Subject: Robot for laying floor tiles

Hello,

We tile the floors of shopping centres and offices, mostly with 800 × 800 mm ceramic tiles of up to 15 kg. Tilers are hard to find, and the work ruins knees and backs. We need a mobile robot that spreads the adhesive on a finished screed and lays the tiles, with one operator beside it. We would take 60 a year for our own crews and our hire fleet.

It should carry ten tiles, lay 100 m² in a ten-hour shift and run that shift on one charge. Joint widths must be true to 0.5 mm, and so must the step between neighbouring tiles. Our screeds have rises and hollows of up to 3 mm, which must not spoil the bed. Adhesive comes from our site pumps at up to 5 bar, through a hose for a DN 20 cam and groove coupling. The crew must be able to clean out all the adhesive with hand tools.

With no tiles on board it must pass openings 1.6 m wide and 2.0 m high, and climb ramps of 1 in 12. It is craned between storeys, so it may weigh 1,000 kg at most. Sites are dusty and wet: IP54 for the electrics. Other trades walk past, so safety distances must follow ISO 13855, and a power cut must not drop a tile. The tool must come off at an ISO 9409-1-100-6-M8 flange, as we have other tools in mind.

We aim at a works cost of €90,000 a robot, and at no more than €100,000 for all patterns, moulds and dies together.

The builder is a medium-sized special-machine maker with turning, milling, sheet metal, welding, woodworking and 3D printing in house. It has regular suppliers of forgings, castings, mouldings, extrusions, gears, rubber parts, circuit boards and coatings.

Regards,
Head of plant, flooring division

---

**What one tile asks for**

A tile covers 0.64 m², so 100 m² is 157 tiles, or 229 s for each in ten hours. A 15 kg tile weighs 147 N; ten weigh 1,470 N. The adhesive must lie ahead of the tile and behind the wheels, so the robot lays a tile, backs off one pitch and combs the next bed as it goes.

**Choosing the layout**

| Question | Chosen | Rejected, and why |
|---|---|---|
| Placing the tile | Six-axis arm | Gantry: no leg may stand in wet adhesive, so its rails would overhang the front wheels by over 0.7 m, also when driving. Four-axis arm: it cannot tilt to a leaning stack, and a flat stack takes 800 mm of the robot's length instead of 800 × sin 35° = 459 mm |
| Travel | Four driven wheels, each steered ±90° | Tracks scrub the screed in turns. Castors swing round on reversing and push the comb aside; neither moves sideways to the next row |
| Bed thickness | Comb beam that floats on its own skids | Comb fixed to the chassis: a 3 mm hollow under the front wheels moves it 3 × 1,012/672 = 4.5 mm, over half the bed |
| Arm housings | Sand castings | Die castings: eleven cast pieces share a €100,000 tool budget, about €9,000 each, which does not buy dies |

**Comb and adhesive**

The stainless beam rests on its end plates. The comb's teeth stop 3 mm above the screed and its notches are 10 × 10 mm at 20 mm pitch. The mean bed is 3 + 10/2 = 8 mm, or 5.1 L a tile. The beam floats 10 mm either way, and rubber bushes on its two guide rods let it roll. The actuator only lifts it. If the comb snags, the pull may bend the 4 mm cross member at the guides; that is to be tested.

An acetal manifold forks three times into eight 12 mm outlets at 98 mm pitch. All ways are equally long, so thick paste divides evenly. The pinch valve bears 6 bar and closes by spring.

**Torque through the arm**

The links are 920 and 850 mm. At the laying place the wrist is 930 mm from J1, and J2 holds an estimated 930 N m. The table takes the harder case: arm and gripper stretched out level with a tile, and for J4 the gripper turned out level to the side. Motor and brake figures are torque times ratio, before losses.

| Axis | Need, estimated, N m | Reducer rated | Motor gives | Brake holds |
|---|---|---|---|---|
| J1 | acceleration only | 1,000 | 8.2 × 155 = 1,271 | 1,860 |
| J2 | 1,746 | 1,600 | 14 × 151 = 2,114 | 3,020 |
| J3 | 735 | 800 | 8.2 × 121 = 992 | 1,452 |
| J4 | 171 | 206 | 4.3 × 80 = 344 | 400 |
| J5 | 178 | 185 | 1.9 × 1.6 × 100 = 304 | 320 |
| J6 | acceleration, and the gripper's off-centre weight | 153 | 1.9 × 1.6 × 80 = 243 | 256 |

J2 is 9% over its rating in that posture, though far under its 3,900 N m peak. The controller's zone bars it ahead and toward the rack, and must also do so on the other side. J3 and J5 pass there by under a tenth, so forearm and gripper are to be weighed.

The reducers bring their own output bearings. The upper arm is a hollow casting with 7 mm walls. Even J2's peak at its narrow end, about 220 × 83 mm, gives 3,900 N m / 195 cm³ ≈ 20 MPa, with the rounded corners taken off. At the foot, eight M16 on a 196 mm circle see 4 × 3,900 / (8 × 0.196) ≈ 10 kN at most.

**Wheels and stability**

Four hub drives of 65 N m on 200 mm wheels push 4 × 65/0.1 = 2,600 N. A loaded robot on the ramp needs 1,020 × 9.81/12 = 834 N. Each wheel runs 42 mm outside its steering axis and so rolls as it steers. Even with its brake on, the steering's peak of 230 N m would turn it under 230/(0.7 × 0.042) = 7,800 N, over three quarters of the loaded robot's weight.

The wheels are unsprung and there are no outriggers. Righting over overturning moment is an estimated 2.1 at the lay and 1.2 at full reach. The controller therefore keeps the tool inside a zone where it stays at 1.5.

**Holding and settling the tile**

Four 100 mm cups hold 4 × 265 = 1,060 N, seven times the tile's weight. Off the rack, 147 × cos 35° = 120 N pull along their faces, which needs friction of 0.12; wet tiles are to be tested. On a power cut the hold valve stays open, a check valve shuts and a 4.1 L reservoir keeps the vacuum. That lasts only for a time, so an alarm with its own battery, on the rear door, calls the operator. Four vibrators settle the tile; rubber mounts keep them off the wrist. Two line cameras read joint and step.

**The rack**

It leans back 35°. The tiles' middle lies near the outer ledge, which takes 1,185 N, so a 6 mm plate carries that side to the chassis. The tiles also lean on the rack's tube hoop at mid-height. Just above the ledge its outer leg sees 1,185 × sin 35° × 400 mm / 1,590 mm³ ≈ 171 MPa, under half the yield of S355.

**Materials and processes**

| Pieces | Material | Process, and what it asks |
|---|---|---|
| Frame | S235 | Laser-cut, welded; seats milled afterwards, so they are sunk 2 mm |
| Arm base, turret | Ductile iron | Sand-cast; 3 to 6 mm stock on machined faces |
| Other arm housings, turret cover, elbow and crown caps | A356 | Sand-cast; draft, and openings for the cores |
| Cabinet, skirts | DC01 | Laser and brake, powder-coated |
| Beam, comb, cross member | Stainless 304 | Laser and brake; stands daily washing |
| Rack | S355 | Square tube, sawn or bent, welded |
| Gripper plates | 6061 | Laser-cut; small holes drilled in a jig |
| Shafts | C45 | Turned |
| Steering gears | 42CrMo4 | Hobbed, induction-hardened |
| Wheel-gear guards, cheek covers | ABS | Vacuum-formed over cheap milled tools |
| Belt guard, tilt cap | ASA | Printed, no tool |

Reducers, motors, brakes, wheels, battery, drives, scanners, cameras and cups are bought.

**Lines through the joints**

Eight lines pack into a 35 mm bundle that runs on the joint axes. Fixed sleeves of 38 mm bore keep it off the spinning shafts. Beyond the forearm only hose and tool cable go on to the gripper; a slack loop serves J5 and a coil J6.

**Building and servicing it**

Weld and mill the frame, then fit wheel modules, battery, beam, arm base, deck and cabinet. Skirts and rack follow. Turret and upper arm go on the base in turn; elbow, forearm and wrist are joined on the bench and fitted whole. The gripper comes last.

The battery slides out behind a side hatch. Four M10 free the wrist. Twelve M6 free the forearm tube and lay J4's motor bare, but changing J4's reducer means taking out the J3 drive. Tube and collar both centre on J4's reducer, and a dowel in two round holes would fight that; its free half therefore enters a slot in the collar that points at the axis.

**Check against the brief**

Three changes that this table asks for are not yet in the model: it still has the 4.1 L reservoir, which no test has sized, outside electrics without an IP class, and a controller zone that is open on the side away from the rack. Trials decide whether comb and battery must change too.

| Target | Verdict |
|---|---|
| 800 × 800 mm, 15 kg | Met for laying: 930 N m of J2's 1,600. Holding is open until wet tiles are tried; J2 is 9% over its rating when stretched out level, until the zone bars that all round |
| Ten tiles on board | Met: 171 MPa in the rack's hoop, which yields at 355; fatigue of its welds is to be worked out |
| 100 m² a shift | To be tested: 229 s a tile, loading and washing included |
| Ten hours a charge | To be tested: 51.2 V × 206 Ah = 10.5 kWh allows a mean of 1.05 kW; I estimate 1 kW. That leaves only 5% for ageing: the battery must grow unless the test shows less |
| Joint and step 0.5 mm | To be tested on a trial floor, once the adhesive has set |
| 3 mm rises and hollows | Float met: a hollow under the front wheels alone takes 4.5 of the 10 mm float, and with the skids on a rise at the same time it takes 7.5. Rear wheels on a rise add 3 × 340/672 = 1.5, which makes 9; a float of 6 mm would fall 3 mm short. Bed not shown: with the skids in a hollow, 8 mm of adhesive must fill 11 mm under a level tile. The comb needs deeper notches unless lifted trial tiles show full contact |
| 5 bar, DN 20 | Coupling met; the valve bears 6 bar, but the manifold's lid is to be pressure-tested |
| Cleaning by hand | Met: with the valve off, four screws free the manifold; sixteen more open its lid, and every channel lies bare |
| 1.6 × 2.0 m opening | Met: 1.37 m wide over rack and scanner, 1.75 m high with the arm in driving posture |
| 1 in 12 ramp | Met: 2,600 N against 834 N; the beam lifts 46 mm and needs 29 |
| 1,000 kg, craned | Mass met at 870 kg; the lifting points, two front eyes and two rear lugs, are to be proof-loaded |
| IP54 | To be tested; metal-to-metal lids and panel edges are fitted with sealant. Wheel and steering drives, lift, pump, battery, vibrators, cameras and all other outside electrics without an IP class must still be ordered in IP54 |
| ISO 13855 | To be validated: scanners reach 5 m, 3.3 m is needed by estimate, which the measured stopping time must confirm. While a tile goes down, part of the front field is left out; the arm then creeps at 50 mm/s and the operator must hold an enabling key, so he cannot load tiles meanwhile |
| Tile kept in a power cut | Missed until the reservoir is sized: the valves keep it on the cups, but leaks decide for how long. A test must show how fast the vacuum falls, and the reservoir must then hold until the operator has propped the tile; no robot may go out before. The alarm calls him the moment the power fails |
| ISO 9409-1-100-6-M8 | Met: six M8 on 100 mm; hose and tool cable must first be undone at the gripper |
| €90,000; €100,000 tools | Not costed, to be done before release; sand castings, laser-cut plate, printed and vacuum-formed covers serve it |

design.py (build123d, millimetres) builds the pieces and their assembly, and ends with product, the parts list, where each made piece names the folder of its shop programs. Its other words: bodies: what moves as one, the first standing still; joins: how the copies of a body hold; joints: a tree, each at 0 in the pose drawn; after: joints that move first; holds_by: the pair that keeps a setting, or hand, or load; stops: copies that meet at the end of a range; couples: gears, screws, belts and cables; rolls: how it runs on the floor; cables: drawn only; order: each copy with the way it comes from, and how far; show: about six seconds of the product at work; along: threaded on before the wire is fixed; carries: the load of its use; yearly: how many are made in a year; spec: the ratings, loads, sizes and flows of such a product; drives: what moves each axis; tools: tool points with their payload; unit: two parts of one bought reducer or screw. Part 1 of 6:

FILE: design.py
"""Floor tile laying robot: a steered four-wheel chassis, a six-axis arm, a vacuum gripper and a notched trowel beam."""
import math
from collections import defaultdict
from contextlib import contextmanager
from functools import cache
from types import SimpleNamespace as Sizes

from build123d import *


# ---------------------------------------------------------------- axes
J1_Y, J2_Z = -320, 705  # J1 and J2 cross here
UPPER_ARM, FOREARM, FLANGE_X = 920, 850, 236  # J2 to J3, J3 to J5, J5 to the tool flange
UPPER_LEAN, FORE_LEAN = 12.5, 37
CLEAR = {3: 3.4, 4: 4.5, 5: 5.5, 6: 6.6, 8: 9, 10: 11, 12: 13.5, 16: 17.5}  # ISO 273 medium
PITCH = {3: 0.5, 4: 0.7, 5: 0.8, 6: 1, 8: 1.25, 10: 1.5, 12: 1.75, 16: 2, 13.16: 1.337}
G14 = 13.16  # G1/4 port
FIT, GRIP, LEAD_IN, DRAFT = 0.04, 0.012, 0.8, 1.5  # play of a pilot, interference of a seat, chamfer, draft angle
SEAL_T, SEAL_GAP = 6, 4  # foam strip under the covers, and the gap that it is squeezed to
X, Y, Z = Vector(1, 0, 0), Vector(0, 1, 0), Vector(0, 0, 1)


def sin(degrees):
    return math.sin(math.radians(degrees))


def cos(degrees):
    return math.cos(math.radians(degrees))


# Each link lies along its own X, with its own Z along the pitch axes.
TURRET = Plane((0, J1_Y, J2_Z), Y, X).location
UPPER = Plane((0, J1_Y, J2_Z), (0, -sin(UPPER_LEAN), cos(UPPER_LEAN)), X).location
ELBOW = Plane((UPPER * Pos(UPPER_ARM, 0)).position, (0, -sin(FORE_LEAN), -cos(FORE_LEAN)), X).location
FORK = ELBOW * Pos(FOREARM, 0)
TILT = Plane(FORK.position, -Z, X).location
TOOL = Pos((TILT * Pos(FLANGE_X, 0)).position)  # middle of the flange face, axes as the chassis
FLIP = Rot(180, 0, 0)


# ---------------------------------------------------------------- features that many pieces share
def facing(normal, level, u=0, v=0):
    """The plane that looks along an axis, at that level on it; u and v shift it along the other two axes, in the order x, y, z."""
    normal = Vector(normal)
    if abs(normal.X) > 0.5:
        return Plane((level, u, v), Y, normal)
    return Plane((u, level, v) if abs(normal.Y) > 0.5 else (u, v, level), X, normal)


def spots(normal, level, points):
    """One such plane for each point."""
    return [facing(normal, level, *p) for p in points]


def circle_of(pcd, count, start=0.0):
    return [(pcd / 2 * cos(start + 360 * k / count), pcd / 2 * sin(start + 360 * k / count)) for k in range(count)]


def grid(us, vs):
    return [(u, v) for u in us for v in vs]


def both(value):
    return (-value, value)


def around(plane, points):
    """Planes at points of a plane."""
    return [Plane(plane.from_local_coords(p), plane.x_dir, plane.z_dir) for p in points]


def polygon(points, mode=Mode.ADD):
    """Sketch feature: a polygon; a third value rounds that corner."""
    face = Face(Wire.make_polygon([p[:2] for p in points]))
    for p in points:
        if len(p) > 2 and p[2]:
            face = face.fillet_2d(p[2], [min(face.vertices(), key=lambda v: (Vector(v) - Vector(*p[:2])).length)])
    add(face if face.normal_at().Z > 0 else -face, mode=mode)


def rectangle(u0, u1, v0, v1, radius=0, mode=Mode.ADD):
    polygon([(u0, v0, radius), (u1, v0, radius), (u1, v1, radius), (u0, v1, radius)], mode)


def circles(d, points, mode=Mode.SUBTRACT):
    with Locations(*points):
        Circle(d / 2, mode=mode)


def slots(length, width, points, turn=0):
    with Locations(*points):
        SlotOverall(length, width, rotation=turn, mode=Mode.SUBTRACT)


def flat(points, plane=Plane.XY):
    with BuildSketch(plane) as sketch:
        polygon(points)
    return sketch.sketch


def chamfered(points):
    """A lathe profile; a third value chamfers that corner."""
    out = []
    for before, p, after in zip(points[-1:] + points[:-1], points, points[1:] + points[:1]):
        here = Vector(*p[:2])
        out += [tuple(here + (Vector(*q[:2]) - here).normalized() * p[2])[:2] for q in (before, after)] if len(p) > 2 else [p]
    return out


def turn(points, plane=Plane.XY, mode=Mode.ADD):
    """Part feature: (radius, height) points revolved about the plane's normal."""
    revolve(flat(chamfered(points), Plane(plane.origin, plane.x_dir, -plane.y_dir)), Axis(plane.origin, plane.z_dir), mode=mode)


def tube(inner, outer, z0, z1, plane=Plane.XY, mode=Mode.ADD):
    turn([(inner / 2, z0), (outer / 2, z0), (outer / 2, z1), (inner / 2, z1)], plane, mode)


def block(x0, x1, y0, y1, z0, z1, radius=0, mode=Mode.ADD):
    extrude(flat([(x0, y0, radius), (x1, y0, radius), (x1, y1, radius), (x0, y1, radius)], Plane.XY.offset(z0)), z1 - z0, dir=Z, mode=mode)


def drill(planes, d, depth, above=0):
    """Part feature: a hole into each plane."""
    planes = planes if isinstance(planes, list) else [planes]
    add([Solid.make_cylinder(d / 2, depth + above, p.offset(-depth)) for p in planes], mode=Mode.SUBTRACT)


def seat(plane, d, depth):
    """Part feature: a bore with its lead-in."""
    turn([(0, -depth), (d / 2, -depth), (d / 2, -LEAD_IN), (d / 2 + LEAD_IN, 0), (0, 0)], plane, Mode.SUBTRACT)


def drafted(sketch, up, down, angle=DRAFT):
    """Part feature: an outline on the parting, drawn up and down with draft."""
    face = sketch.faces()[0]
    for side, far in ((1, up), (-1, down)):
        if far:
            half = Solid.extrude_taper(face, face.normal_at() * far, angle)
            add(half if (half.center() - face.center()).Z * side > 0 else half.mirror(Plane(face)))


def folded(points, t, plane=Plane.XY, radius=None):
    """The section of a bent sheet: the points run along one face, and the metal lies to their left."""
    radius, p = radius or t, [Vector(*q) for q in points]
    ways = [(b - a).normalized() for a, b in zip(p, p[1:])]
    near, far = [], []
    for here, a, b in zip(p, ways[:1] + ways, ways + ways[-1:]):
        side, bend = (Z.cross(a) + Z.cross(b)) / (1 + a.dot(b)), a.cross(b).Z
        radii = (0, 0) if abs(bend) < 1e-9 else (radius + t, radius) if bend > 0 else (radius, radius + t)
        near.append((here.X, here.Y, radii[0]))
        far.append((*tuple(here + side * t)[:2], radii[1]))
    return flat(near + far[::-1], plane)


def hexagon(across, z0, z1, plane=Plane.XY, mode=Mode.ADD):
    extrude(flat(circle_of(across / cos(30), 6), plane.offset(z0)), z1 - z0, dir=plane.z_dir, mode=mode)


# ---------------------------------------------------------------- joint drives
# Reducers with their own output bearing and lip seals. z = 0 is the seat of the flange; the output looks to +z.
R1 = Sizes(od=216, flange=16, pcd=198, m=8, n=12, body=180, depth=50, out_z=32, out_d=156, out_pcd=108, out_m=10, out_n=12, bore=44, rear_pcd=96, ratio=155, dowel=(8, 16))
R2 = Sizes(od=244, flange=16, pcd=222, m=10, n=12, body=200, depth=58, out_z=32, out_d=176, out_pcd=140, out_m=12, out_n=12, bore=44, rear_pcd=128, ratio=151, dowel=(8, 16))
R3 = Sizes(od=190, flange=14, pcd=174, m=8, n=12, body=156, depth=46, out_z=30, out_d=134, out_pcd=104, out_m=8, out_n=12, bore=44, rear_pcd=96, ratio=121, dowel=(6, 16))
R4 = Sizes(od=175, flange=14, pcd=158, m=6, n=12, body=140, depth=40, out_z=30, out_d=118, out_pcd=70, out_m=6, out_n=12, bore=44, rear_pcd=96, ratio=80, dowel=(5, 12))
R5 = Sizes(od=170, flange=9, pcd=158, m=5, n=12, body=136, depth=8, out_z=28, out_d=97, out_pcd=76, out_m=5, out_n=12, bore=0, rear_pcd=0, ratio=100, dowel=(5, 12))
R6 = Sizes(od=147, flange=11, pcd=132, m=5, n=8, body=115, depth=32, out_z=27, out_d=97, out_pcd=76, out_m=5, out_n=8, bore=24, rear_pcd=90, ratio=80, dowel=(6, 16))
PILOT_DEPTH, OUTPUT_PROUD = 3, 5  # a link takes the output so deep; the output stands so far out of its case
INPUT_D, INPUT_PCD, INPUT_PROUD, INPUT_SCREWS = 72, 62, 8, 4  # input end of the hollow shafts, M5
J6_INPUT_D, J6_INPUT_PCD = 68, 57
ZERO_D = 3
SLOT_PLAY = 1  # a dowel's slot is so much longer than the dowel is thick
# The arm's eight lines: diameter, and the angle at which each lies round the J2 cable. Phases: 1.5 mm2 for J2, 1 mm2 for J1 and J3, 0.5 mm2 for the others.
STRANDS = {"j2": (13, None), "hose": (8, 0), "j3": (11, 52), "j4": (10, 107), "j1": (11, 162), "j5": (10, 217), "j6": (10, 271), "tool": (6, 317)}
BUNDLE_D, HUB_CABLE_D = 35, 13  # the second has 2.5 mm2 phases
REAR_SCREWS, REAR_PILOT = 4, 16  # M5, in the back of the case; the spigot there is so much smaller than their circle
# Frameless motors; z = 0 is the back of the reducer and +z points away from it.
LARGE = Sizes(od=150, stack=50, gap=118, bore=98, hub=54, brake=32, rear_pcd=R2.rear_pcd)
MEDIUM = Sizes(od=115, stack=50, gap=87, bore=72, hub=54, brake=22, rear_pcd=R1.rear_pcd)
SMALL = Sizes(od=115, stack=25, gap=87, bore=72, hub=34, brake=22, rear_pcd=R4.rear_pcd)
CAN_WALL, CAN_FLOOR, STACK_Z, WINDING, SHIELD_T = 9, 6, 20, 6.5, 10
JOURNAL, SHAFT_BORE, SLEEVE_D, SLEEVE_WALL, SLEEVE_GUIDE_T, WRIST_SLEEVE, BOND = 50, 43, 40, 1, 3, 18, 0.1
BEARING_6810, BEARING_6805, BEARING_6812 = (50, 65, 7), (25, 37, 7), (60, 78, 10)
BRAKE_D, ENCODER_D, ENCODER_H = 100, 80, 10
BRAKE_HOLES, ENCODER_HOLES, BOARD_HOLES = circle_of(88, 3), circle_of(72, 2, 90), circle_of(112, 3, 60)
JOINT_BOARD_D, JOINT_BOARD_HOLE, JOINT_BOARD_SLOT, BOARD_T, BOARD_PLUG = 124, 56, 12, 1.6, (0, -44)
EARTH_ANGLE, THERMISTOR_TURN, LUG_T, LUG_L, WAVE_GAP, WAVE_T = 240, 20, 0.8, 14, 2, 0.4
PLUG_PEGS, STATOR_PADS = grid(both(13.7), [BOARD_PLUG[1] - 3]), grid((-9, -3, 3, 9), [-55.5])  # the pads: earth and the three phases
MOTOR_EARTH, BOARD_EARTH = (56 * cos(EARTH_ANGLE), 56 * sin(EARTH_ANGLE)), STATOR_PADS[0]  # the lug on the end shield, and its pad on the board


def can_length(m):
    return STACK_Z + m.stack + 10


def shaft_end(m):
    return can_length(m) + SHIELD_T + m.brake + ENCODER_H


def board_post(m):
    return m.brake + ENCODER_H + 8


def shield_holes(m):
    return circle_of(m.od + CAN_WALL, 4, 15)


def lead_hole(m, turned=0):
    """The motor's leads leave the can here; its thermistor's leave THERMISTOR_TURN further round."""
    radius = min(m.od / 2 - 4.5, 60)
    return radius * sin(turned), -radius * cos(turned)


def flange_holes(r):
    return circle_of(r.pcd, r.n, 0 if r is R5 else 180 / r.n)


def output_holes(r):
    return circle_of(r.out_pcd, r.out_n, 180 / r.out_n)


def input_end(r):
    """Diameter and bolt circle of a hollow reducer's input."""
    return (J6_INPUT_D, J6_INPUT_PCD) if r is R6 else (INPUT_D, INPUT_PCD)


def dowel_hole(plane, r):
    """Part feature: the seat of the dowel that clocks a link on its reducer; it stands between two of the screws."""
    drill(plane, r.dowel[0], r.dowel[1] / 2 + 2)


def dowel_slot(normal, level, at, dowel):
    """Beside a pilot a dowel only clocks, so its free half enters a slot that points at the pilot's axis."""
    (d, length), mouth = dowel, facing(normal, level, *at).origin
    return Sizes(mouth=Plane(mouth, mouth - facing(normal, level).origin, normal), length=d + SLOT_PLAY, width=d + FIT, depth=length / 2 + 2)


def dowel_slot_outline(slot):
    with BuildSketch(slot.mouth) as outline:
        SlotOverall(slot.length, slot.width)
    return outline.sketch


def cut_slot(slot):
    """Part feature: the slot for a dowel."""
    extrude(dowel_slot_outline(slot), -slot.depth, mode=Mode.SUBTRACT)


def zero_holes(*planes):
    """Part feature: the two links of a joint have one each, on the hidden side; a pin gauge enters both at the joint's zero."""
    drill(list(planes), ZERO_D, 5, 3)


KEYS = {14: (5, 2.3), 16: (5, 2.3), 25: (8, 3.3)}  # DIN 6885, by shaft: width, depth in the hub


def add_key(shaft, side, z0, z1, mode=Mode.ADD):
    """Part feature: a key toward +x or -x, or its way in a hub."""
    (width, depth), play = KEYS[shaft], mode == Mode.ADD
    block(*sorted((0, side * (shaft / 2 + depth - 0.3 * play))), *both(width / 2 - FIT / 2 * play), z0, z1, mode=mode)


def make_reducer_case(r):
    top = r.out_z - OUTPUT_PROUD
    with BuildPart() as case:
        turn([(30.5, -r.depth), (r.body / 2, -r.depth, 1), (r.body / 2, 0), (r.od / 2, 0, 0.5), (r.od / 2, r.flange, 0.5), (r.body / 2, r.flange), (r.body / 2, top, 1),
              (r.out_d / 2 + 0.4, top), (r.out_d / 2 + 0.4, 2), (30.5, 2)])
        drill(spots(Z, r.flange, flange_holes(r)), CLEAR[r.m], r.flange)
        if r.rear_pcd:
            inner = input_end(r)[0] / 2 + 1
            turn([(inner, -r.depth), (inner, -r.depth - PILOT_DEPTH), ((r.rear_pcd - REAR_PILOT) / 2, -r.depth - PILOT_DEPTH, 0.5), ((r.rear_pcd - REAR_PILOT) / 2, -r.depth)])
            drill(spots(-Z, -r.depth, circle_of(r.rear_pcd, REAR_SCREWS, 45)), 5, 12)
    return case.part


def make_reducer_output(r):
    mouth = (SLEEVE_D if r.bore > SLEEVE_D else WRIST_SLEEVE) + BOND
    with BuildPart() as output:
        turn([(30.5, 2.3), (r.out_d / 2, 2.3), (r.out_d / 2, r.out_z, 0.5), (mouth / 2, r.out_z, 0.5), (mouth / 2, r.out_z - 10), (30.5, r.out_z - 10)])
        drill(spots(Z, r.out_z, output_holes(r)), r.out_m, 2 * r.out_m + 1)
        dowel_hole(facing(Z, r.out_z, r.out_pcd / 2, 0), r)
    return output.part


def make_reducer_input(r):
    end, top, (d, pcd) = -r.depth - INPUT_PROUD, r.out_z - 10.3, input_end(r)
    with BuildPart() as shaft:
        if r.bore:
            turn([(r.bore / 2, end), (d / 2, end, 0.5), (d / 2, -r.depth - 0.4), (30.1, -r.depth - 0.4), (30.1, top), (r.bore / 2, top)])
            drill(spots(-Z, end, circle_of(pcd, INPUT_SCREWS)), 5, 7)
        else:  # a solid stub for the pulley, with its key
            stub, radius = -r.depth - 1 - PULLEY_W, (HOLLOW_D - FIT / 2) / 2
            turn([(0, stub), (radius, stub, 0.5), (radius, -r.depth - 1), (15, -r.depth - 1), (15, -r.depth), (30.1, -r.depth), (30.1, top), (0, top)])
            add_key(HOLLOW_D, 1, stub + 1, stub + 17)
    return shaft.part


def washer_ring_t(r):
    return 3 if r.out_m > 5 else 2


def make_washer_ring(r):
    """Spreads the preload of the output screws over an aluminium hub."""
    with BuildPart() as ring:
        tube(r.out_pcd - 2 * r.out_m - 2, r.out_pcd + 2 * r.out_m - 0.4, 0, washer_ring_t(r))
        drill(spots(Z, washer_ring_t(r), output_holes(r)), CLEAR[r.out_m], washer_ring_t(r))
    return ring.part


def make_motor_can(m):
    length, outer, bore, pilot = can_length(m), m.od / 2 + CAN_WALL, (m.od + FIT) / 2, (m.rear_pcd - REAR_PILOT + FIT) / 2
    with BuildPart() as can:
        turn([(pilot, 0, 0.5), (outer, 0, 0.5), (outer, length, 0.5), (bore, length, LEAD_IN), (bore, STACK_Z), (bore - 2, STACK_Z), (bore - 2, CAN_FLOOR), (pilot, CAN_FLOOR)])
        drill(spots(Z, CAN_FLOOR, circle_of(m.rear_pcd, REAR_SCREWS, 45)), CLEAR[5], CAN_FLOOR)
        drill(spots(Z, length, shield_holes(m)), 4, 13)
    return can.part


def make_rotor_shaft(m):
    hub_end, shoulder, end = INPUT_PROUD + m.hub, can_length(m) - 1, shaft_end(m) - 1
    seat_r, journal, bonded, pilot = (m.bore - FIT) / 2, (JOURNAL + GRIP) / 2, JOURNAL / 2 - FIT, (INPUT_D + FIT) / 2
    with BuildPart() as shaft:
        turn([(pilot, INPUT_PROUD - 3, 0.5), (seat_r + 2.5, INPUT_PROUD - 3, 0.5), (seat_r + 2.5, STACK_Z), (seat_r, STACK_Z), (seat_r, hub_end, LEAD_IN), (26.5, hub_end), (26.5, shoulder),
              (journal, shoulder), (journal, shoulder + 8), (bonded, shoulder + 9), (bonded, end, LEAD_IN), (SHAFT_BORE / 2, end, 0.5), (SHAFT_BORE / 2, INPUT_PROUD), (pilot, INPUT_PROUD)])
        drill(spots(Z, hub_end, circle_of(INPUT_PCD, INPUT_SCREWS)), CLEAR[5], m.hub)
    return shaft.part


def make_end_shield(m):
    """The bearing slides in its seat against a wave spring, so that the shaft is located by the reducer alone."""
    outer, spigot, bore, shoulder = m.od / 2 + CAN_WALL, m.od / 2, (BEARING_6810[1] + FIT / 2) / 2, BEARING_6810[2] - 1 + WAVE_GAP
    with BuildPart() as shield:
        turn([(bore, -2, LEAD_IN), (spigot, -2, 0.5), (spigot, 0), (outer, 0), (outer, SHIELD_T, 0.5), (29.5, SHIELD_T), (29.5, shoulder), (bore, shoulder)])
        drill(spots(Z, SHIELD_T, shield_holes(m)), CLEAR[4], SHIELD_T)
        drill(spots(Z, SHIELD_T, BRAKE_HOLES), 4, SHIELD_T + 2)
        drill(spots(Z, SHIELD_T, BOARD_HOLES + [MOTOR_EARTH]), 4, 8.5 if m.od < 120 else SHIELD_T + 2)
        drill(facing(Z, SHIELD_T, *lead_hole(m)), 7, SHIELD_T + 2)
        drill(facing(Z, SHIELD_T, *lead_hole(m, THERMISTOR_TURN)), 3, SHIELD_T + 2)
    return shield.part


def make_wave_spring():
    """Four waves, drawn a tenth into the bearing and the shoulder."""
    low, high = -0.1, WAVE_GAP + 0.1 - WAVE_T
    wave = [(-34, high), (-31, high), (-23, low), (-21, low), (-2, high), (2, high), (21, low), (23, low), (31, high), (34, high)]
    with BuildPart() as spring:
        extrude(flat(wave + [(x, z + WAVE_T) for x, z in wave[::-1]], Plane.XZ), 34, both=True)
        tube(60, BEARING_6810[1] - 0.6, -1, WAVE_GAP + 1, mode=Mode.INTERSECT)
    return spring.part


def make_ring_lug():
    """Its barrel points to +x."""
    with BuildPart() as lug:
        tube(0, 9, 0, LUG_T)
        block(0, LUG_L - 6, *both(2.5), 0, LUG_T)
        tube(0, 5, LUG_L - 7, LUG_L, facing(X, 0, 0, 2.5))
        drill(facing(Z, LUG_T), 4.3, LUG_T)
    return lug.part


def make_cable_sleeve(r, m):
    """Stands still in the output and keeps the harness off the spinning shaft."""
    with BuildPart() as sleeve:
        tube(SLEEVE_D - 2 * SLEEVE_WALL, SLEEVE_D, 0, r.out_z + r.depth + shaft_end(m) + SLEEVE_GUIDE_T + 1)
    return sleeve.part


def make_sleeve_guide():
    """Lies on the encoder and centres the sleeve's free end."""
    with BuildPart() as guide:
        with BuildSketch():
            Circle(28)
            SlotOverall(ENCODER_D + 4, 14, rotation=90)
            circles(SLEEVE_D + 0.6, [(0, 0)])
            circles(CLEAR[3], ENCODER_HOLES)
        extrude(amount=SLEEVE_GUIDE_T)
    return guide.part


def make_stator(m):
    with BuildPart() as stator:
        tube(m.gap, m.od, 0, m.stack)
        turn([(m.gap / 2 + 1, -WINDING, 2), (m.od / 2 - 3, -WINDING, 2), (m.od / 2 - 3, m.stack + WINDING, 2), (m.gap / 2 + 1, m.stack + WINDING, 2)])
    return stator.part


def make_rotor(m):
    with BuildPart() as rotor:
        tube(m.bore, m.gap - 1.2, 0, m.stack)
    return rotor.part


def make_brake(m):
    with BuildPart() as brake:
        turn([(29.5, 0), (BRAKE_D / 2, 0), (BRAKE_D / 2, m.brake, 1), (29.5, m.brake), (29.5, m.brake - 15), (40, m.brake - 15), (40, 2.6), (29.5, 2.6)])
        drill(spots(Z, m.brake, BRAKE_HOLES), CLEAR[4], m.brake)
        drill(spots(Z, m.brake, ENCODER_HOLES), 3, 9)
    return brake.part


def make_brake_disc(m):
    with BuildPart() as disc:
        tube(JOURNAL, 57, 0, m.brake - 8)
        tube(55, 78, 2.8, m.brake - 15.2)
    return disc.part


def make_encoder():
    with BuildPart() as reader:
        tube(64, ENCODER_D, 0, ENCODER_H)
        drill(spots(Z, ENCODER_H, ENCODER_HOLES), CLEAR[3], ENCODER_H)
    return reader.part


def make_encoder_ring():
    with BuildPart() as ring:
        tube(JOURNAL, 63, 1, ENCODER_H - 1)
    return ring.part


def make_joint_board():
    with BuildPart() as board:
        with BuildSketch():
            Circle(JOINT_BOARD_D / 2)
            circles(JOINT_BOARD_HOLE, [(0, 0)])
            circles(4.3, BOARD_HOLES)
            circles(3, PLUG_PEGS)
            circles(2.15, STATOR_PADS)
            with PolarLocations(JOINT_BOARD_D / 2, 1, 135):  # the board comes off the harness sideways
                Rectangle(JOINT_BOARD_D, JOINT_BOARD_SLOT, mode=Mode.SUBTRACT)
        extrude(amount=BOARD_T)
    return board.part


def make_bearing_ring(size, outer):
    bore, od, width = size
    split, balls, (low, high) = bore / 2 + 0.16 * (od - bore), od / 2 - 1.5, (width / 2 + half for half in both(1.5))
    with BuildPart() as ring:
        if outer:
            turn([(split + 0.1, 0.3), (od / 2 - 2, 0.3), (od / 2 - 2, 0), (od / 2, 0, 0.4), (od / 2, width, 0.4), (od / 2 - 2, width), (od / 2 - 2, width - 0.3), (split + 0.1, width - 0.3)])
            tube(0, 2 * balls + FIT, low - FIT / 2, high + FIT / 2, mode=Mode.SUBTRACT)
        else:
            turn([(bore / 2, 0, 0.4), (split, 0), (split, low), (balls, low), (balls, high), (split, high), (split, width), (bore / 2, width, 0.4)])
    return ring.part


def make_standoff(d, length, stud=None):
    """Hexagon standoff, stud below and thread above."""
    with BuildPart() as standoff:
        hexagon(d + 3, 0, length)
        tube(0, d, -(stud or 1.5 * d), 0)
        drill(facing(Z, length), d, min(3 * d, length - 1))
    return standoff.part


# Wrist: two servo motors lie across the fork, each with a belt in one cheek.
SERVO_W, SERVO_L, SERVO_PILOT, SERVO_SHAFT, SERVO_SOCKET, SERVO_HOLES = 60, 126, 50, 14, 8, circle_of(70, 4, 45)
SERVO_SOCKET_D, PLUG_LEVEL, PLUG_REACH, SERVO_RISERS = 16, 11, 16, {"J5": (-244, 44), "J6": (-189, -44)}  # the last: where each cable comes up into the other cheek
BELT_PITCH, BELT_W, SMALL_TEETH, LARGE_TEETH, J5_BELT, J6_BELT = 5, 15, 20, 32, 117, 92  # HTD 5M
BELT_BACK, BELT_LAND, BELT_TOOTH = 1.17, 0.6, [(0.6, 1.9), (1.35, 0.9), (1.55, 0)]
PULLEY_W, PULLEY_Z, CROSS_PULLEY_Z = 19, 82, 77  # the belts' planes, J5 and J6
HOLLOW_D, HOLLOW_BORE, HOLLOW_START, CROSS_END, DOG_D, DOG_L = 25, 20, 27, 96, 2.5, 2  # wrist shafts, and the points of their set screws
MITRE_MODULE, MITRE_TEETH, MITRE_FACE, MITRE_BACK, MITRE_SCREW = 2.5, 24, 11, 44, 39
FLAT_KEY, KEY_FLOOR, MITRE_KEY = (5, 3, 12), 11, 35  # DIN 6885 low form, for the thin shafts: width, height, length; floor of its seat; its middle under a mitre gear
CROSS_WINDOW = (46, 28, 2)  # in the cross sleeve: start, length, floor
PLATE_T, PLATE_SLOTS = 5, grid(both(18), both(42))
TRUNNION_D, TRUNNION_FLANGE, TRUNNION_HOLES = 86, 110, circle_of(98, 6, 30)
BELT_GUARD_Z, BELT_GUARD_LEGS = (98, 100), circle_of(110, 3)
COUPLER_X, COUPLER_Y, COUPLER_TOP, COUPLER_SCREWS = (-128, -96), (36, 74), 113, grid((-134, -90), [63])  # in the far cheek
COUPLER_PORTS, HOSE_LANE, CABLE_LANE = 104, 46, 64  # where the lines meet in it
COLLET_L, TOOL_PLUG_L, TOOL_PLUG_THREAD = 8, 36, 8


def pitch_radius(teeth):
    return teeth * BELT_PITCH / (2 * math.pi)


def belt_centres(teeth):
    r1, r2, centres = pitch_radius(LARGE_TEETH), pitch_radius(SMALL_TEETH), 200
    for _ in range(8):
        a = math.asin((r1 - r2) / centres)
        centres = (teeth * BELT_PITCH - r1 * (math.pi + 2 * a) - r2 * (math.pi - 2 * a)) / (2 * math.cos(a))
    return centres


def on_belt(teeth, s, h):
    """The point s along the loop from the back of the large pulley, h outside the pitch line; the small pulley lies toward +x."""
    r1, r2, centres = pitch_radius(LARGE_TEETH), pitch_radius(SMALL_TEETH), belt_centres(teeth)
    if s < 0 or s > teeth * BELT_PITCH / 2:
        x, y = on_belt(teeth, -s if s < 0 else teeth * BELT_PITCH - s, h)
        return x, -y
    a = math.asin((r1 - r2) / centres)
    wrap, run = r1 * (math.pi / 2 + a), centres * math.cos(a)
    if s < wrap:
        return -(r1 + h) * math.cos(s / r1), (r1 + h) * math.sin(s / r1)
    if s < wrap + run:
        return (r1 + h) * math.sin(a) + (s - wrap) * math.cos(a), (r1 + h) * math.cos(a) - (s - wrap) * math.sin(a)
    t = math.pi / 2 - a - (s - wrap - run) / r2
    return centres + (r2 + h) * math.cos(t), (r2 + h) * math.sin(t)


def make_belt(teeth):
    centres, r1, r2 = belt_centres(teeth), pitch_radius(LARGE_TEETH) + BELT_BACK, pitch_radius(SMALL_TEETH) + BELT_BACK
    tooth = [(-u, h) for u, h in BELT_TOOTH[::-1]] + BELT_TOOTH
    with BuildPart() as belt:
        with BuildSketch(Plane.XY.offset((PULLEY_W - BELT_W) / 2)):
            add(tapered_slot(r1, r2, centres))
            polygon([on_belt(teeth, k * BELT_PITCH + u, -BELT_LAND + 0.04 - h) for k in range(teeth) for u, h in tooth], Mode.SUBTRACT)
        extrude(amount=BELT_W)
    return belt.part


def tapered_slot(r1, r2, centres, plane=Plane.XY):
    """Two circles and their common tangents."""
    a = math.degrees(math.asin((r1 - r2) / centres))
    p, q = (r1 * sin(a), r1 * cos(a)), (centres + r2 * sin(a), r2 * cos(a))
    with BuildSketch(plane) as sketch:
        with BuildLine():
            Line(p, q)
            ThreePointArc(q, (centres + r2, 0), (q[0], -q[1]))
            Line((q[0], -q[1]), (p[0], -p[1]))
            ThreePointArc((p[0], -p[1]), (-r1, 0), p)
        make_face()
    return sketch.sketch


def set_screw_plane(radius, height):
    return Plane((radius, 0, height), Y, X)


def key_outline(height):
    """A flat key on the floor of its seat, on the -x side of a hollow shaft."""
    with BuildSketch(Plane((-KEY_FLOOR, 0, height), Z, -X)) as outline:
        SlotOverall(FLAT_KEY[2], FLAT_KEY[0])
    return outline.sketch


def make_flat_key():
    with BuildPart() as key:
        extrude(key_outline(0), FLAT_KEY[1])
    return key.part


def flat_keyway(z0, z1):
    """Part feature: the flat key's way in a hub."""
    block(-KEY_FLOOR - FLAT_KEY[1] - 0.4, 0, *both((FLAT_KEY[0] + FIT / 2) / 2), z0, z1, mode=Mode.SUBTRACT)


def make_pulley(teeth, bore, flat_key=False):
    """Only the motor's pulley has flanges, so that the belt slides on over the large one."""
    tip = pitch_radius(teeth) - BELT_LAND
    groove = [(-1.75, 0), (-1.5, 1.2), (-0.7, 2.2), (0.7, 2.2), (1.5, 1.2), (1.75, 0)]
    with BuildPart() as pulley:
        with BuildSketch():
            polygon([((tip - h) * cos(a), (tip - h) * sin(a)) for k in range(teeth) for u, h in groove for a in [360 * k / teeth + math.degrees(u / tip)]])
        extrude(amount=PULLEY_W)
        if teeth == SMALL_TEETH:
            tube(0, 2 * tip + 5, 0, 1.2)
            tube(0, 2 * tip + 5, PULLEY_W - 1.2, PULLEY_W)
        drill(facing(Z, PULLEY_W), bore, PULLEY_W)
        if flat_key:
            flat_keyway(0, PULLEY_W)
        else:
            add_key(bore, -1, 0, PULLEY_W, Mode.SUBTRACT)
        drill(set_screw_plane(tip, PULLEY_W / 2), 4, tip)
    return pulley.part


def make_mitre_gear():
    """The apex is the origin and the hub points to +z; the Zerol teeth are drawn straight"""
    pitch_r = MITRE_MODULE * MITRE_TEETH / 2
    toe = 1 - MITRE_FACE * cos(45) / pitch_r
    flank = [(-1.25, 0.9), (-0.4, 0.85), (0, 0.73), (0.5, 0.53), (0.95, 0.3)]  # height over the pitch cone, half thickness, in modules

    def on_cone(height):
        return pitch_r + height * MITRE_MODULE * cos(45), pitch_r - height * MITRE_MODULE * cos(45)

    heel = [Vector(on_cone(h)[0], side * w * MITRE_MODULE, on_cone(h)[1]) for side, half in ((1, [(-1.6, 0.9)] + flank), (-1, flank[::-1] + [(-1.6, 0.9)])) for h, w in half]
    tooth = Solid.make_loft([Wire.make_polygon([p * f for p in heel]) for f in (0.998, toe + 0.002)], ruled=True)
    root, rim = on_cone(-1.25), on_cone(-2.6)
    with BuildPart() as gear:
        turn([(HOLLOW_D / 2, rim[1] * toe), (rim[0] * toe, rim[1] * toe), (root[0] * toe, root[1] * toe), root, rim, (20, rim[1]), (20, MITRE_BACK - 1), (14.3, MITRE_BACK - 1), (14.3, MITRE_BACK), (HOLLOW_D / 2, MITRE_BACK)])
        with PolarLocations(0, MITRE_TEETH):
            add(tooth)
        drill(set_screw_plane(20, MITRE_SCREW), 4, 20)
        flat_keyway(0, MITRE_BACK)
    return gear.part


def make_servo():
    """Wrist servo with brake and encoder; its face is z = 0 and its shaft points to +z."""
    with BuildPart() as servo:
        block(*both(SERVO_W / 2), *both(SERVO_W / 2), -96, 0, 4)
        block(*both(SERVO_W / 2 - 3), *both(SERVO_W / 2 - 3), -SERVO_L, -96, 10)
        tube(0, SERVO_PILOT, 0, 3)
        drill(facing(Z, 3), SERVO_SHAFT + 0.2, 40)
        drill(spots(Z, 0, SERVO_HOLES), 5, 10)
        drill(facing(-Z, -SERVO_L), SERVO_SOCKET_D, SERVO_SOCKET)  # its socket looks into the other cheek
    return servo.part


def make_servo_plug():
    """Angled plug of the hybrid cable; the motor's back is z = 0, and the cable leaves toward +x, under the belt."""
    with BuildPart() as plug:
        turn([(0, 1 - SERVO_SOCKET), (SERVO_SOCKET_D / 2, 1 - SERVO_SOCKET, 0.5), (SERVO_SOCKET_D / 2, 0), (10, 0), (10, PLUG_LEVEL + 8, 2), (0, PLUG_LEVEL + 8)])
        tube(0, 15, 0, PLUG_REACH, facing(X, 0, 0, PLUG_LEVEL))
        drill(facing(X, PLUG_REACH, 0, PLUG_LEVEL), STRANDS["j5"][0], 4)
    return plug.part


def make_servo_shaft():
    radius, end = (SERVO_SHAFT - FIT / 2) / 2, PULLEY_Z + PULLEY_W - POCKET_Z
    with BuildPart() as shaft:
        turn([(0, -36.8), (radius, -36.8), (radius, end, 0.5), (0, end)])
        add_key(SERVO_SHAFT, -1, end - 17, end - 1)
    return shaft.part


def make_motor_plate():
    with BuildPart() as plate:
        with BuildSketch():
            rectangle(*both(31), *both(51), 4)
            circles(SERVO_PILOT + 0.4, [(0, 0)])
            circles(CLEAR[5], SERVO_HOLES)
            slots(10, CLEAR[5], PLATE_SLOTS)  # to tension the belt
        extrude(amount=PLATE_T)
    return plate.part


def make_trunnion():
    """Carries the tilt housing in the far cheek, and the J6 cross shaft inside; z runs outward from the wrist centre."""
    journal, bore = (BEARING_6812[0] + GRIP) / 2, (BEARING_6805[1] - GRIP) / 2
    with BuildPart() as trunnion:
        turn([(bore + 3, 42), (TRUNNION_D / 2 - FIT, 42, LEAD_IN), (TRUNNION_D / 2 - FIT, TILT_HALF), (TRUNNION_FLANGE / 2, TILT_HALF), (TRUNNION_FLANGE / 2, TILT_HALF + 7, 0.5), (32, TILT_HALF + 7),
              (32, POCKET_Z - 4), (journal, POCKET_Z - 4), (journal, 72, LEAD_IN), (bore, 72, 0.5), (bore, 65), (bore - 1.8, 65), (bore - 1.8, MITRE_BACK + 7), (bore, MITRE_BACK + 7), (bore, MITRE_BACK, 0.5), (bore + 3, MITRE_BACK)])
        drill(spots(Z, TILT_HALF + 7, TRUNNION_HOLES), CLEAR[4], 7)
    return trunnion.part


def make_bearing_plate():
    bore = (BEARING_6812[1] - GRIP) / 2
    with BuildPart() as plate:
        turn([(bore, -4, LEAD_IN), ((R5.body - FIT) / 2, -4, LEAD_IN), ((R5.body - FIT) / 2, 0), (R5.od / 2, 0), (R5.od / 2, R5.flange, 0.5), (bore - 1.8, R5.flange), (bore - 1.8, 6), (bore, 6)])
        drill(spots(Z, R5.flange, flange_holes(R5)), CLEAR[R5.m], R5.flange)
        drill(spots(Z, R5.flange, BELT_GUARD_LEGS), 4, R5.flange + 4)
    return plate.part


def make_belt_guard():
    """Covers the J6 pulley; the slack loop of hose and tool cable lies on it. z runs outward from the wrist centre."""
    (low, top), foot = BELT_GUARD_Z, POCKET_Z + R5.flange
    with BuildPart() as guard:
        turn([(11, low), (70, low), (70, top, 0.8), (11, top, 1.5)])
        for x, y in BELT_GUARD_LEGS:
            tube(0, 11, foot, low, facing(Z, 0, x, y))
        drill(spots(Z, top, BELT_GUARD_LEGS), CLEAR[4], top - foot)
    return guard.part


def make_line_coupler():
    """Hose and tool cable are unplugged here to change the J6 belt; drawn in the fork's frame."""
    with BuildPart() as coupler:
        block(*COUPLER_X, *COUPLER_Y, -COUPLER_TOP, -POCKET_Z, 2)
        block(COUPLER_SCREWS[0][0] - 5, COUPLER_SCREWS[1][0] + 5, 58, 68, -POCKET_Z - 4, -POCKET_Z, 3)
        drill(spots(Z, -POCKET_Z, COUPLER_SCREWS), CLEAR[4], 4)
        tube(8, 14, COUPLER_X[0] - COLLET_L, COUPLER_X[1] + COLLET_L, facing(X, 0, HOSE_LANE, -COUPLER_PORTS))
        drill(facing(X, COUPLER_X[1], HOSE_LANE, -COUPLER_PORTS), 8, COUPLER_X[1] - COUPLER_X[0])
        drill(tool_sockets(), 12, TOOL_PLUG_THREAD + 2)
    return coupler.part


def tool_sockets():
    return [facing(X * side, x, CABLE_LANE, -COUPLER_PORTS) for side, x in zip(both(1), COUPLER_X)]


def make_tool_plug():
    """M12 plug of the tool cable, IEC 61076-2-113; the coupler's face is z = 0."""
    with BuildPart() as plug:
        turn([(0, -TOOL_PLUG_THREAD), (6, -TOOL_PLUG_THREAD, 0.5), (6, 0), (7.5, 0), (7.5, 12, 0.5), (6.5, 12), (5, TOOL_PLUG_L), (0, TOOL_PLUG_L)])
        drill(facing(Z, TOOL_PLUG_L), STRANDS["tool"][0], 4)
    return plug.part


def make_cross_shaft():
    journal, hub = (HOLLOW_D + GRIP) / 2, (HOLLOW_D - FIT) / 2
    with BuildPart() as shaft:
        turn([(HOLLOW_BORE / 2, HOLLOW_START, 0.5), (hub, HOLLOW_START, 0.5), (hub, MITRE_BACK), (journal, MITRE_BACK + 0.5), (journal, 72), (14.3, 72), (14.3, CROSS_PULLEY_Z), (hub, CROSS_PULLEY_Z),
              (hub, CROSS_END, 0.5), (HOLLOW_BORE / 2, CROSS_END, 0.5)])
        drill([set_screw_plane(hub, z) for z in (MITRE_SCREW, CROSS_PULLEY_Z + PULLEY_W / 2)], DOG_D, 4)
        for z in (MITRE_KEY, CROSS_PULLEY_Z + PULLEY_W / 2):
            extrude(key_outline(z), FLAT_KEY[1], mode=Mode.SUBTRACT)
    return shaft.part


def make_cross_sleeve():
    """Stands in the J5 output and keeps hose and cable off the spinning cross shaft; they leave by the window."""
    start, length, floor = CROSS_WINDOW
    with BuildPart() as sleeve:
        tube(WRIST_SLEEVE - 2, WRIST_SLEEVE, 0, J5_OUT + 9 + CROSS_END + 1)
        block(floor, WRIST_SLEEVE, *both(WRIST_SLEEVE), start, start + length, mode=Mode.SUBTRACT)
    return sleeve.part


def make_flange_sleeve():
    """The same in the flange shaft; it stands in the tool flange."""
    with BuildPart() as sleeve:
        tube(WRIST_SLEEVE - 2, WRIST_SLEEVE, 0, FLANGE_X - ISO_RECESS - HOLLOW_START + 1)
    return sleeve.part


def make_flange_shaft():
    """From the lower mitre gear to the J6 reducer; z runs from the wrist centre toward the flange."""
    journal, hub, end, pilot = (HOLLOW_D + GRIP) / 2, (HOLLOW_D - FIT) / 2, J6_SEAT - R6.depth - INPUT_PROUD, (J6_INPUT_D + FIT) / 2
    with BuildPart() as shaft:
        turn([(HOLLOW_BORE / 2, HOLLOW_START, 0.5), (hub, HOLLOW_START, 0.5), (hub, MITRE_BACK), (journal, MITRE_BACK + 0.5), (journal, MITRE_BACK + 7), (14.3, MITRE_BACK + 7), (14.3, end - 6),
              (36, end - 6, 0.5), (36, end + 3), (pilot, end + 3, 0.5), (pilot, end), (HOLLOW_BORE / 2, end, 0.5)])
        drill(spots(-Z, end - 6, circle_of(J6_INPUT_PCD, INPUT_SCREWS)), CLEAR[5], 6)
        drill(set_screw_plane(hub, MITRE_SCREW), DOG_D, 4)
        extrude(key_outline(MITRE_KEY), FLAT_KEY[1], mode=Mode.SUBTRACT)
    return shaft.part


def make_bearing_bell():
    """Stands on the J6 reducer and holds the bearing under the mitre gear."""
    foot, bore, pilot = J6_SEAT - R6.depth, (BEARING_6805[1] - GRIP) / 2, (R6.rear_pcd - REAR_PILOT + FIT) / 2
    with BuildPart() as bell:
        turn([(bore, MITRE_BACK, 0.5), (24, MITRE_BACK, 0.5), (24, 62), (40, foot - 28), (40, foot - 6), (51, foot - 6, 0.5), (51, foot), (pilot, foot, 0.5), (pilot, foot - 26), (bore - 1.8, 60), (bore - 1.8, MITRE_BACK + 7), (bore, MITRE_BACK + 7)])
        drill(spots(-Z, foot - 6, circle_of(R6.rear_pcd, REAR_SCREWS, 45)), CLEAR[5], 6)
    return bell.part


ISO_PCD, ISO_PILOT, ISO_RECESS, ISO_D, ISO_DOWEL = 100, 63, 7, 125, 8  # ISO 9409-1-100-6-M8
ISO_HOLES, ISO_DOWEL_AT, ISO_PIN = circle_of(ISO_PCD, 6, 30), (ISO_PCD / 2, 0), (ISO_DOWEL, 20)
J6_SLOT, ADAPTER_SLOT = dowel_slot(-Z, 0, (R6.out_pcd / 2, 0), R6.dowel), dowel_slot(Z, 0, ISO_DOWEL_AT, ISO_PIN)


def make_tool_flange():
    face, pilot = FLANGE_X - J6_SEAT - R6.out_z, (R6.out_d + FIT) / 2
    bore = (WRIST_SLEEVE + BOND) / 2
    with BuildPart() as flange:
        turn([(bore, 0), (pilot, 0), (pilot, -PILOT_DEPTH, 0.5), (70, -PILOT_DEPTH, 1), (70, 8), (ISO_D / 2, 18), (ISO_D / 2, face, 1), (ISO_PILOT / 2, face, LEAD_IN), (ISO_PILOT / 2, face - ISO_RECESS), (bore, face - ISO_RECESS, 1)])
        drill(spots(Z, face, output_holes(R6)), CLEAR[5], face)
        drill(spots(Z, face, output_holes(R6)), 9.5, face - 12)
        drill(spots(Z, face, ISO_HOLES), 8, 18.5)
        drill(facing(Z, face, *ISO_DOWEL_AT), ISO_DOWEL, 11)
        cut_slot(J6_SLOT)
        zero_holes(facing(Y, 70, 0, 3))
    return flange.part


# ---------------------------------------------------------------- arm castings and covers
# Each casting is its outside less its room, as poured, and then the machined faces. STOCK lies on what is machined.
STOCK, END_STOCK = 3, 6  # the second holds the draft of faces that stand along the pull
PAD_Z, BASE_D, BASE_TOP, J1_SEAT = 286, 240, 528, 503  # heights over the floor
RECESS = 2  # the seats in the welded frame are milled so deep
BASE_Z = PAD_Z - RECESS
BASE_H, BASE_BORE = BASE_TOP - BASE_Z, 144
BASE_BOLTS, BASE_DOWELS, BASE_PLUG = circle_of(196, 8, 22.5), circle_of(196, 2), facing(-Y, 2 - BASE_D / 2, 0, BASE_H - 15)


def plug_hole(planes, depth):
    """Part feature: a spot-faced M16 port for grease or inspection."""
    drill(planes, 25, 0, 8)
    drill(planes, 16, depth)


def base_outside():
    with BuildPart() as outside:
        tube(0, BASE_D + 2 * STOCK, -END_STOCK, BASE_H + END_STOCK)
    return outside.part


def base_room(past=10):
    seat_z, foot, top = J1_SEAT - BASE_Z, BASE_BORE / 2 - STOCK, R1.body / 2 - STOCK
    with BuildPart() as room:
        revolve(flat([(0, -past), (foot, -past), (foot, 36), (107, 56, 10), (107, seat_z - 44, 10), (top, seat_z - 26), (top, BASE_H + past), (0, BASE_H + past)], Plane.XZ), Axis.Z)
    return room.part

def make_base():
    seat_z = J1_SEAT - BASE_Z
    with BuildPart() as base:
        turn([(0, 0), (BASE_D / 2, 0, 1), (BASE_D / 2, BASE_H, 1), (0, BASE_H)])
        add(base_room(), mode=Mode.SUBTRACT)
        seat(facing(Z, BASE_H), R1.od + 2, BASE_H - seat_z)
        seat(facing(Z, seat_z), R1.body + FIT, 40)
        seat(facing(-Z, 0), BASE_BORE, 45)
        drill(spots(Z, seat_z, flange_holes(R1)), R1.m, 20)
        drill(spots(-Z, 0, BASE_BOLTS), 16, 34)
        drill(spots(-Z, 0, BASE_DOWELS), 12, 20)
        plug_hole(BASE_PLUG, 12)
        zero_holes(facing(-X, -BASE_D / 2, 0, BASE_H - 10))
    return base.part


# Turret: X to the rear, Y up, from the crossing of J1 and J2.
TURRET_SIDE = [(-118, -170, 32), (130, -170, 60), (258, -112, 44), (258, -22, 50), (12, 128, 60), (-118, 128, 38)]
TURRET_BACK, TURRET_FACE, TURRET_WALL, COVER_WALL, COVER_BEVEL = -80, 150, 8, 5, 26
TURRET_FLOOR, J1_OUT = -150, J1_SEAT + R1.out_z - J2_Z
J1_SLOT = dowel_slot(-Y, J1_OUT, (0, R1.out_pcd / 2), R1.dowel)
SHOULDER_R, SHOULDER_FACE, SHOULDER_BACK, J2_SEAT = 135, -110, -62, -103
SPLIT = [(SHOULDER_BACK + 4, 200), (SHOULDER_BACK + 4, 112), (126, -144), (200, -144)]  # seam between turret and cover, as (z, y)
TURRET_HOLE, PILLAR_D, PILLAR_FOOT = 78, 14, -60
PILLARS = [(-77, 86), (205, -62), (-77, -116)]
RING_PCD, RING_H, RING_SEAT, LIFTING_EYE = 258, 20, 8, facing(Y, SHOULDER_R - 2, 0, -88)  # the eye lifts the turret alone
RING_SCREWS = circle_of(RING_PCD, 12, 15)
COVER_PAD = [(-100, 100), (-100, 126, 6), (-84, 144, 8), (-12, 144, 8), (16, 116, 6), (16, 100)]


def inset(points, by):
    """A polygon drawn in by the same amount all round."""
    p = [Vector(*q[:2]) for q in points]
    sense = math.copysign(1, sum(a.cross(b).Z for a, b in zip(p, p[1:] + p[:1])))
    out = []
    for before, here, after, q in zip(p[-1:] + p[:-1], p, p[1:] + p[:1], points):
        a, b = (here - before).normalized(), (after - here).normalized()
        moved = here + (Z.cross(a) + Z.cross(b)) * (sense * by / (1 + a.dot(b)))
        out.append((moved.X, moved.Y, max(q[2] - by, 5) if len(q) > 2 else 0))
    return out


def cover_side(shift=0):
    """All that lies on the cover's side of the seam."""
    line = inset(SPLIT + [(200, 200)], shift)
    with BuildPart() as side:
        extrude(flat(line, Plane((300, 0, 0), Z, -X)), 600, dir=-X)
    return side.part


@cache
def turret_hull(wall=0.0):
    """Turret and cover in one, bevelled round the cover's face."""
    with BuildPart() as hull:
        drafted(flat(inset(TURRET_SIDE, wall)), TURRET_FACE - COVER_BEVEL - wall / 3, -TURRET_BACK - 1.75 * wall)
        drafted(Sketch([hull.faces().sort_by(Axis.Z)[-1]]), COVER_BEVEL - 2 * wall / 3, 0, 36)
    return hull.part


@cache
def turret_outside():
    with BuildPart() as outside:
        add(turret_hull())
        turn([(0, SHOULDER_FACE - STOCK), (SHOULDER_R - 0.7, SHOULDER_FACE - STOCK), (SHOULDER_R + 0.7, SHOULDER_BACK), (0, SHOULDER_BACK)])
        turn([(0, J1_OUT - PILOT_DEPTH - END_STOCK), (BASE_D / 2 + 1, J1_OUT - PILOT_DEPTH - END_STOCK), (BASE_D / 2 + 1, -152), (104, -128), (0, -128)], facing(Y, 0))
    return outside.part


@cache
def turret_room():
    with BuildPart() as room:
        add(turret_hull(TURRET_WALL))
        block(-200, 300, -200, TURRET_FLOOR + STOCK, -200, 200, mode=Mode.SUBTRACT)
        tube(0, R2.pcd + 30, -90, SHOULDER_BACK - 1, mode=Mode.SUBTRACT)
        for x, y in PILLARS:
            turn([(0, -90), (16, -90), (14, PILLAR_FOOT + STOCK), (0, PILLAR_FOOT + STOCK)], facing(Z, 0, x, y), Mode.SUBTRACT)
        tube(0, R2.body - 2 * STOCK, -150, -40)
        tube(0, TURRET_HOLE - 2 * STOCK, -210, -140, facing(Y, 0))
    return room.part


def make_turret():
    with BuildPart() as turret:
        add(turret_outside())
        add([turret_room(), cover_side()], mode=Mode.SUBTRACT)
        foot = facing(-Y, J1_OUT - PILOT_DEPTH)
        drill(foot, BASE_D + 10, 0, 10)
        seat(foot, R1.out_d + FIT, PILOT_DEPTH)
        drill(foot, TURRET_HOLE, 32)
        drill(facing(Y, TURRET_FLOOR), R1.out_pcd + 22, 0, 6)
        drill(spots(-Y, J1_OUT, output_holes(R1)), CLEAR[R1.out_m], 22)
        cut_slot(J1_SLOT)
        zero_holes(facing(-Z, -BASE_D / 2 - 1, 0, -163), facing(X, SHOULDER_R, 0, -96))
        face = facing(-Z, SHOULDER_FACE)
        drill(face, 2 * SHOULDER_R + 6, 0, 10)
        seat(face, R2.od + 2, J2_SEAT - SHOULDER_FACE)
        seat(facing(-Z, J2_SEAT), R2.body + FIT, 44)
        drill(spots(-Z, J2_SEAT, flange_holes(R2)), R2.m, 24)
        drill(spots(Z, PILLAR_FOOT, PILLARS), 18, 0, 6)
        drill(spots(Z, PILLAR_FOOT, PILLARS), 6, 14)
        drill(around(face, RING_SCREWS), 4, 12)
        drill(LIFTING_EYE, 22, 0, 6)
        drill(LIFTING_EYE, 8, 17)
    return turret.part


def make_shoulder_ring():
    """Closes the gap between turret and upper arm."""
    with BuildPart() as ring:
        turn([(R2.od / 2 + 0.5, 0), (SHOULDER_R + 1, 0, 0.5), (SHOULDER_R + 1, RING_H, 0.5), (R2.od / 2 + 0.5, RING_H)])
        with BuildSketch(Plane.XY.offset(RING_SEAT)), PolarLocations(RING_PCD / 2 + 6, len(RING_SCREWS), 15):
            SlotCenterToCenter(12, 9)
        extrude(amount=RING_H, mode=Mode.SUBTRACT)
        drill(spots(Z, RING_SEAT, RING_SCREWS), CLEAR[4], RING_SEAT)
    return ring.part


@cache
def cover_outside():
    with BuildPart() as outside:
        add(turret_hull())
        drafted(flat(COVER_PAD), 112, 22)
    return outside.part


@cache
def cover_room():
    with BuildPart() as room:
        add(turret_hull(COVER_WALL))
        drafted(flat(inset(COVER_PAD, COVER_WALL)), 112 - COVER_WALL, 22 - COVER_WALL)
    return room.part


def make_turret_cover():
    with BuildPart() as cover:
        add(cover_outside())
        add(cover_room(), mode=Mode.SUBTRACT)
        add(cover_side(SEAL_GAP), mode=Mode.INTERSECT)
        drill(spots(Z, TURRET_FACE, PILLARS), CLEAR[5], 8)
    return cover.part


def make_turret_seal():
    with BuildPart() as seal:
        add(turret_hull(0.5))
        add(cover_side(), mode=Mode.INTERSECT)
        add([turret_hull(COVER_WALL + 0.5), cover_side(SEAL_T)], mode=Mode.SUBTRACT)
    return seal.part


def make_strip_seal(outer, inner, t=SEAL_T):
    with BuildPart() as seal:
        extrude(outer, t, dir=Z)
        extrude(inner, t, dir=Z, mode=Mode.SUBTRACT)
    return seal.part


def make_pillar():
    length = TURRET_FACE - COVER_WALL - PILLAR_FOOT
    with BuildPart() as pillar:
        turn([(0, 0), (PILLAR_D / 2, 0, 0.5), (PILLAR_D / 2, length, 0.5), (0, length)])
        drill(facing(-Z, 0), 6, 16)
        drill(facing(Z, length), 5, 16)
    return pillar.part


# Upper arm: X from J2 to J3; it lies on the far side of the turret.
UPPER_R2, UPPER_R3, UPPER_INNER, UPPER_OUTER, UPPER_PARTING, UPPER_WALL, UPPER_EDGE = 137, 110, -132, -215, -172, 7, 18
J2_OUT, J3_OUT = J2_SEAT - R2.out_z, -119
J3_SEAT = J3_OUT + R3.out_z
LID_T, HUB_HOLE, HARNESS_CLAMPS, CLAMP_H = 3, 64, [(135, 0), (UPPER_ARM - 115, 0)], 24
CORE_VENTS, ARM_EARTH = grid((280, 390, 500), both(52)), (-33, -37)  # the vents go through both walls, take the bolts that hold the casting for boring, and are then closed by screws
HUBS = [Sizes(x=0, r=R2, out=J2_OUT, heads=-155, opening=176), Sizes(x=UPPER_ARM, r=R3, out=J3_OUT, heads=-144, opening=136)]


def lid_holes(hub):
    return circle_of(hub.opening + 16, 6)


def hub_slot(hub):
    return dowel_slot(Z, hub.out, (hub.x + hub.r.out_pcd / 2, 0), hub.r.dowel)


def upper_slab(wall):
    with BuildPart() as slab:
        drafted(tapered_slot(UPPER_R2 - wall, UPPER_R3 - wall, UPPER_ARM, Plane.XY.offset(UPPER_PARTING)), UPPER_INNER - UPPER_PARTING - wall, UPPER_PARTING - UPPER_OUTER - wall, 2)
        fillet(slab.faces().sort_by(Axis.Z)[0].edges(), UPPER_EDGE - wall)
        fillet(slab.faces().sort_by(Axis.Z)[-1].edges(), 12 - wall)
    return slab.part


@cache
def upper_arm_outside():
    with BuildPart() as outside:
        add(upper_slab(0))
        turn([(0, -148), (UPPER_R3 - 2.5, -148), (UPPER_R3 - 3.5, J3_OUT + PILOT_DEPTH, 1.5), (0, J3_OUT + PILOT_DEPTH)], facing(Z, 0, UPPER_ARM, 0))
    return outside.part


@cache
def upper_arm_room():
    with BuildPart() as room:
        add(upper_slab(UPPER_WALL))
        for hub in HUBS:
            axis, boss, rim = facing(Z, 0, hub.x, 0), hub.r.out_pcd / 2 + hub.r.out_m + 4, hub.opening / 2 + 14
            turn([(0, -130), (boss + 14, -130), (boss, hub.heads - STOCK), (0, hub.heads - STOCK)], axis, Mode.SUBTRACT)
            turn([(0, UPPER_OUTER), (rim + 6, UPPER_OUTER), (rim, UPPER_OUTER + 14), (0, UPPER_OUTER + 14)], axis, Mode.SUBTRACT)
            turn([(0, UPPER_OUTER - 25), (hub.opening / 2, UPPER_OUTER - 25), (hub.opening / 2, -180), (HUB_HOLE / 2, -180), (HUB_HOLE / 2, -95), (0, -95)], axis)
    return room.part


def make_upper_arm():
    with BuildPart() as arm:
        add(upper_arm_outside())
        add(upper_arm_room(), mode=Mode.SUBTRACT)
        for hub in HUBS:
            holes = [(hub.x + x, y) for x, y in output_holes(hub.r)]
            seat(facing(Z, hub.out + PILOT_DEPTH, hub.x, 0), hub.r.out_d + FIT, PILOT_DEPTH)
            drill(facing(-Z, hub.heads, hub.x, 0), hub.r.out_pcd + 2 * hub.r.out_m + 2, 0, 6)
            drill(spots(Z, hub.out, holes), CLEAR[hub.r.out_m], hub.out - hub.heads)
            cut_slot(hub_slot(hub))
            drill(facing(-Z, UPPER_OUTER, hub.x, 0), hub.opening + 31, LID_T)
            drill(spots(-Z, UPPER_OUTER + LID_T, [(hub.x + x, y) for x, y in lid_holes(hub)]), 4, 16)
        drill(spots(-Z, UPPER_OUTER, HARNESS_CLAMPS), CLEAR[5], UPPER_WALL)
        drill(spots(Z, UPPER_INNER, CORE_VENTS), 6, UPPER_INNER - UPPER_OUTER)
        drill(facing(-Z, HUBS[0].heads, *ARM_EARTH), 4, 10)
        zero_holes(facing(-Y, 1 - UPPER_R2, 0, -150), facing(-Y, 3 - UPPER_R3, UPPER_ARM, -124))
    return arm.part


def make_harness_clamp():
    """Its foot is z = 0, and the harness runs along x."""
    with BuildPart() as clamp:
        block(*both(7), *both(9), 0, 12)
        tube(0, BUNDLE_D + 6, -7, 7, facing(X, 0, 0, CLAMP_H))
        drill(facing(X, 7, 0, CLAMP_H), BUNDLE_D + 0.4, 14)
        drill(facing(-Z, 0), 5, 5.8)
    return clamp.part


def make_hub_lid(hub):  # on the far side
    with BuildPart() as lid:
        with BuildSketch():
            Circle(hub.opening / 2 + 15)
            circles(CLEAR[4], lid_holes(hub))
        extrude(amount=LID_T)
    return lid.part


# Elbow: X along the forearm, from the crossing of J3 and J4.
ELBOW_R, ELBOW_HALF, ELBOW_WALL, J4_OUT, J4_HEADS, NOSE_HOLE = 107, 106, 8, 128, 113, 52
J4_SEAT = J4_OUT + R4.out_z
J4_SLOT = dowel_slot(X, J4_OUT, (-R4.out_pcd / 2, 0), R4.dowel)
CROWN_LEAN = 28  # from J4, toward the front
CROWN = Plane((Rot(0, 0, CROWN_LEAN) * Pos(-100, 8)).position, (sin(CROWN_LEAN), -cos(CROWN_LEAN), 0), (-cos(CROWN_LEAN), -sin(CROWN_LEAN), 0))  # seat of the top cap; its x looks forward
CROWN_A, CROWN_B, CROWN_SCREWS = 98, 80, [(82, 0), (-44, 54), (-44, -54)]
ELBOW_PLUG = Plane((Rot(0, 0, -60) * Pos(ELBOW_R - 2, 0, -78)).position, Z, (cos(60), -sin(60), 0))
PLUG_FACET, CROWN_WAY = (34, 44), (-41, 50, 45)  # the second: middle and half axes of the driver's way to the J4 screws
LOBE = [(-48, 85), (48, 85), (28, 156, 18), (-28, 156, 18)]  # the harness turns back in here
CAP_H, CAP_WALL, CAP_SCREWS, WELL_SEAT, DUST_RING = 111, 5, circle_of(181, 4, 35), 6, 196
CAP_BLEND, CAP_PORT = 12, facing(-Y, 3 - ELBOW_R, 0, 42)  # the port is for a look at the J3 brake


def oval(plane, a, b):
    return Face(Wire([Edge.make_ellipse(a, b, plane)]))


def plug_facet():
    with BuildSketch(ELBOW_PLUG) as facet:
        RectangleRounded(*PLUG_FACET, 6)
    return facet.sketch


def elbow_sections(wall):
    """Collar, waist and crown of the J4 barrel."""
    rows = [(facing(-X, J4_OUT + PILOT_DEPTH + END_STOCK), 96, 96), (Plane((75, 0, 0), (sin(5), -cos(5), 0), (-cos(5), -sin(5), 0)), 107, 97), (Plane((0, 0, 0), (sin(14), -cos(14), 0), (-cos(14), -sin(14), 0)), 116, 94),
            (CROWN.offset(END_STOCK), CROWN_A, CROWN_B)]
    return [oval(Plane(p.origin, p.x_dir if p.x_dir.Y < 0 else -Y, p.z_dir), a - wall, b - wall) for p, a, b in rows]
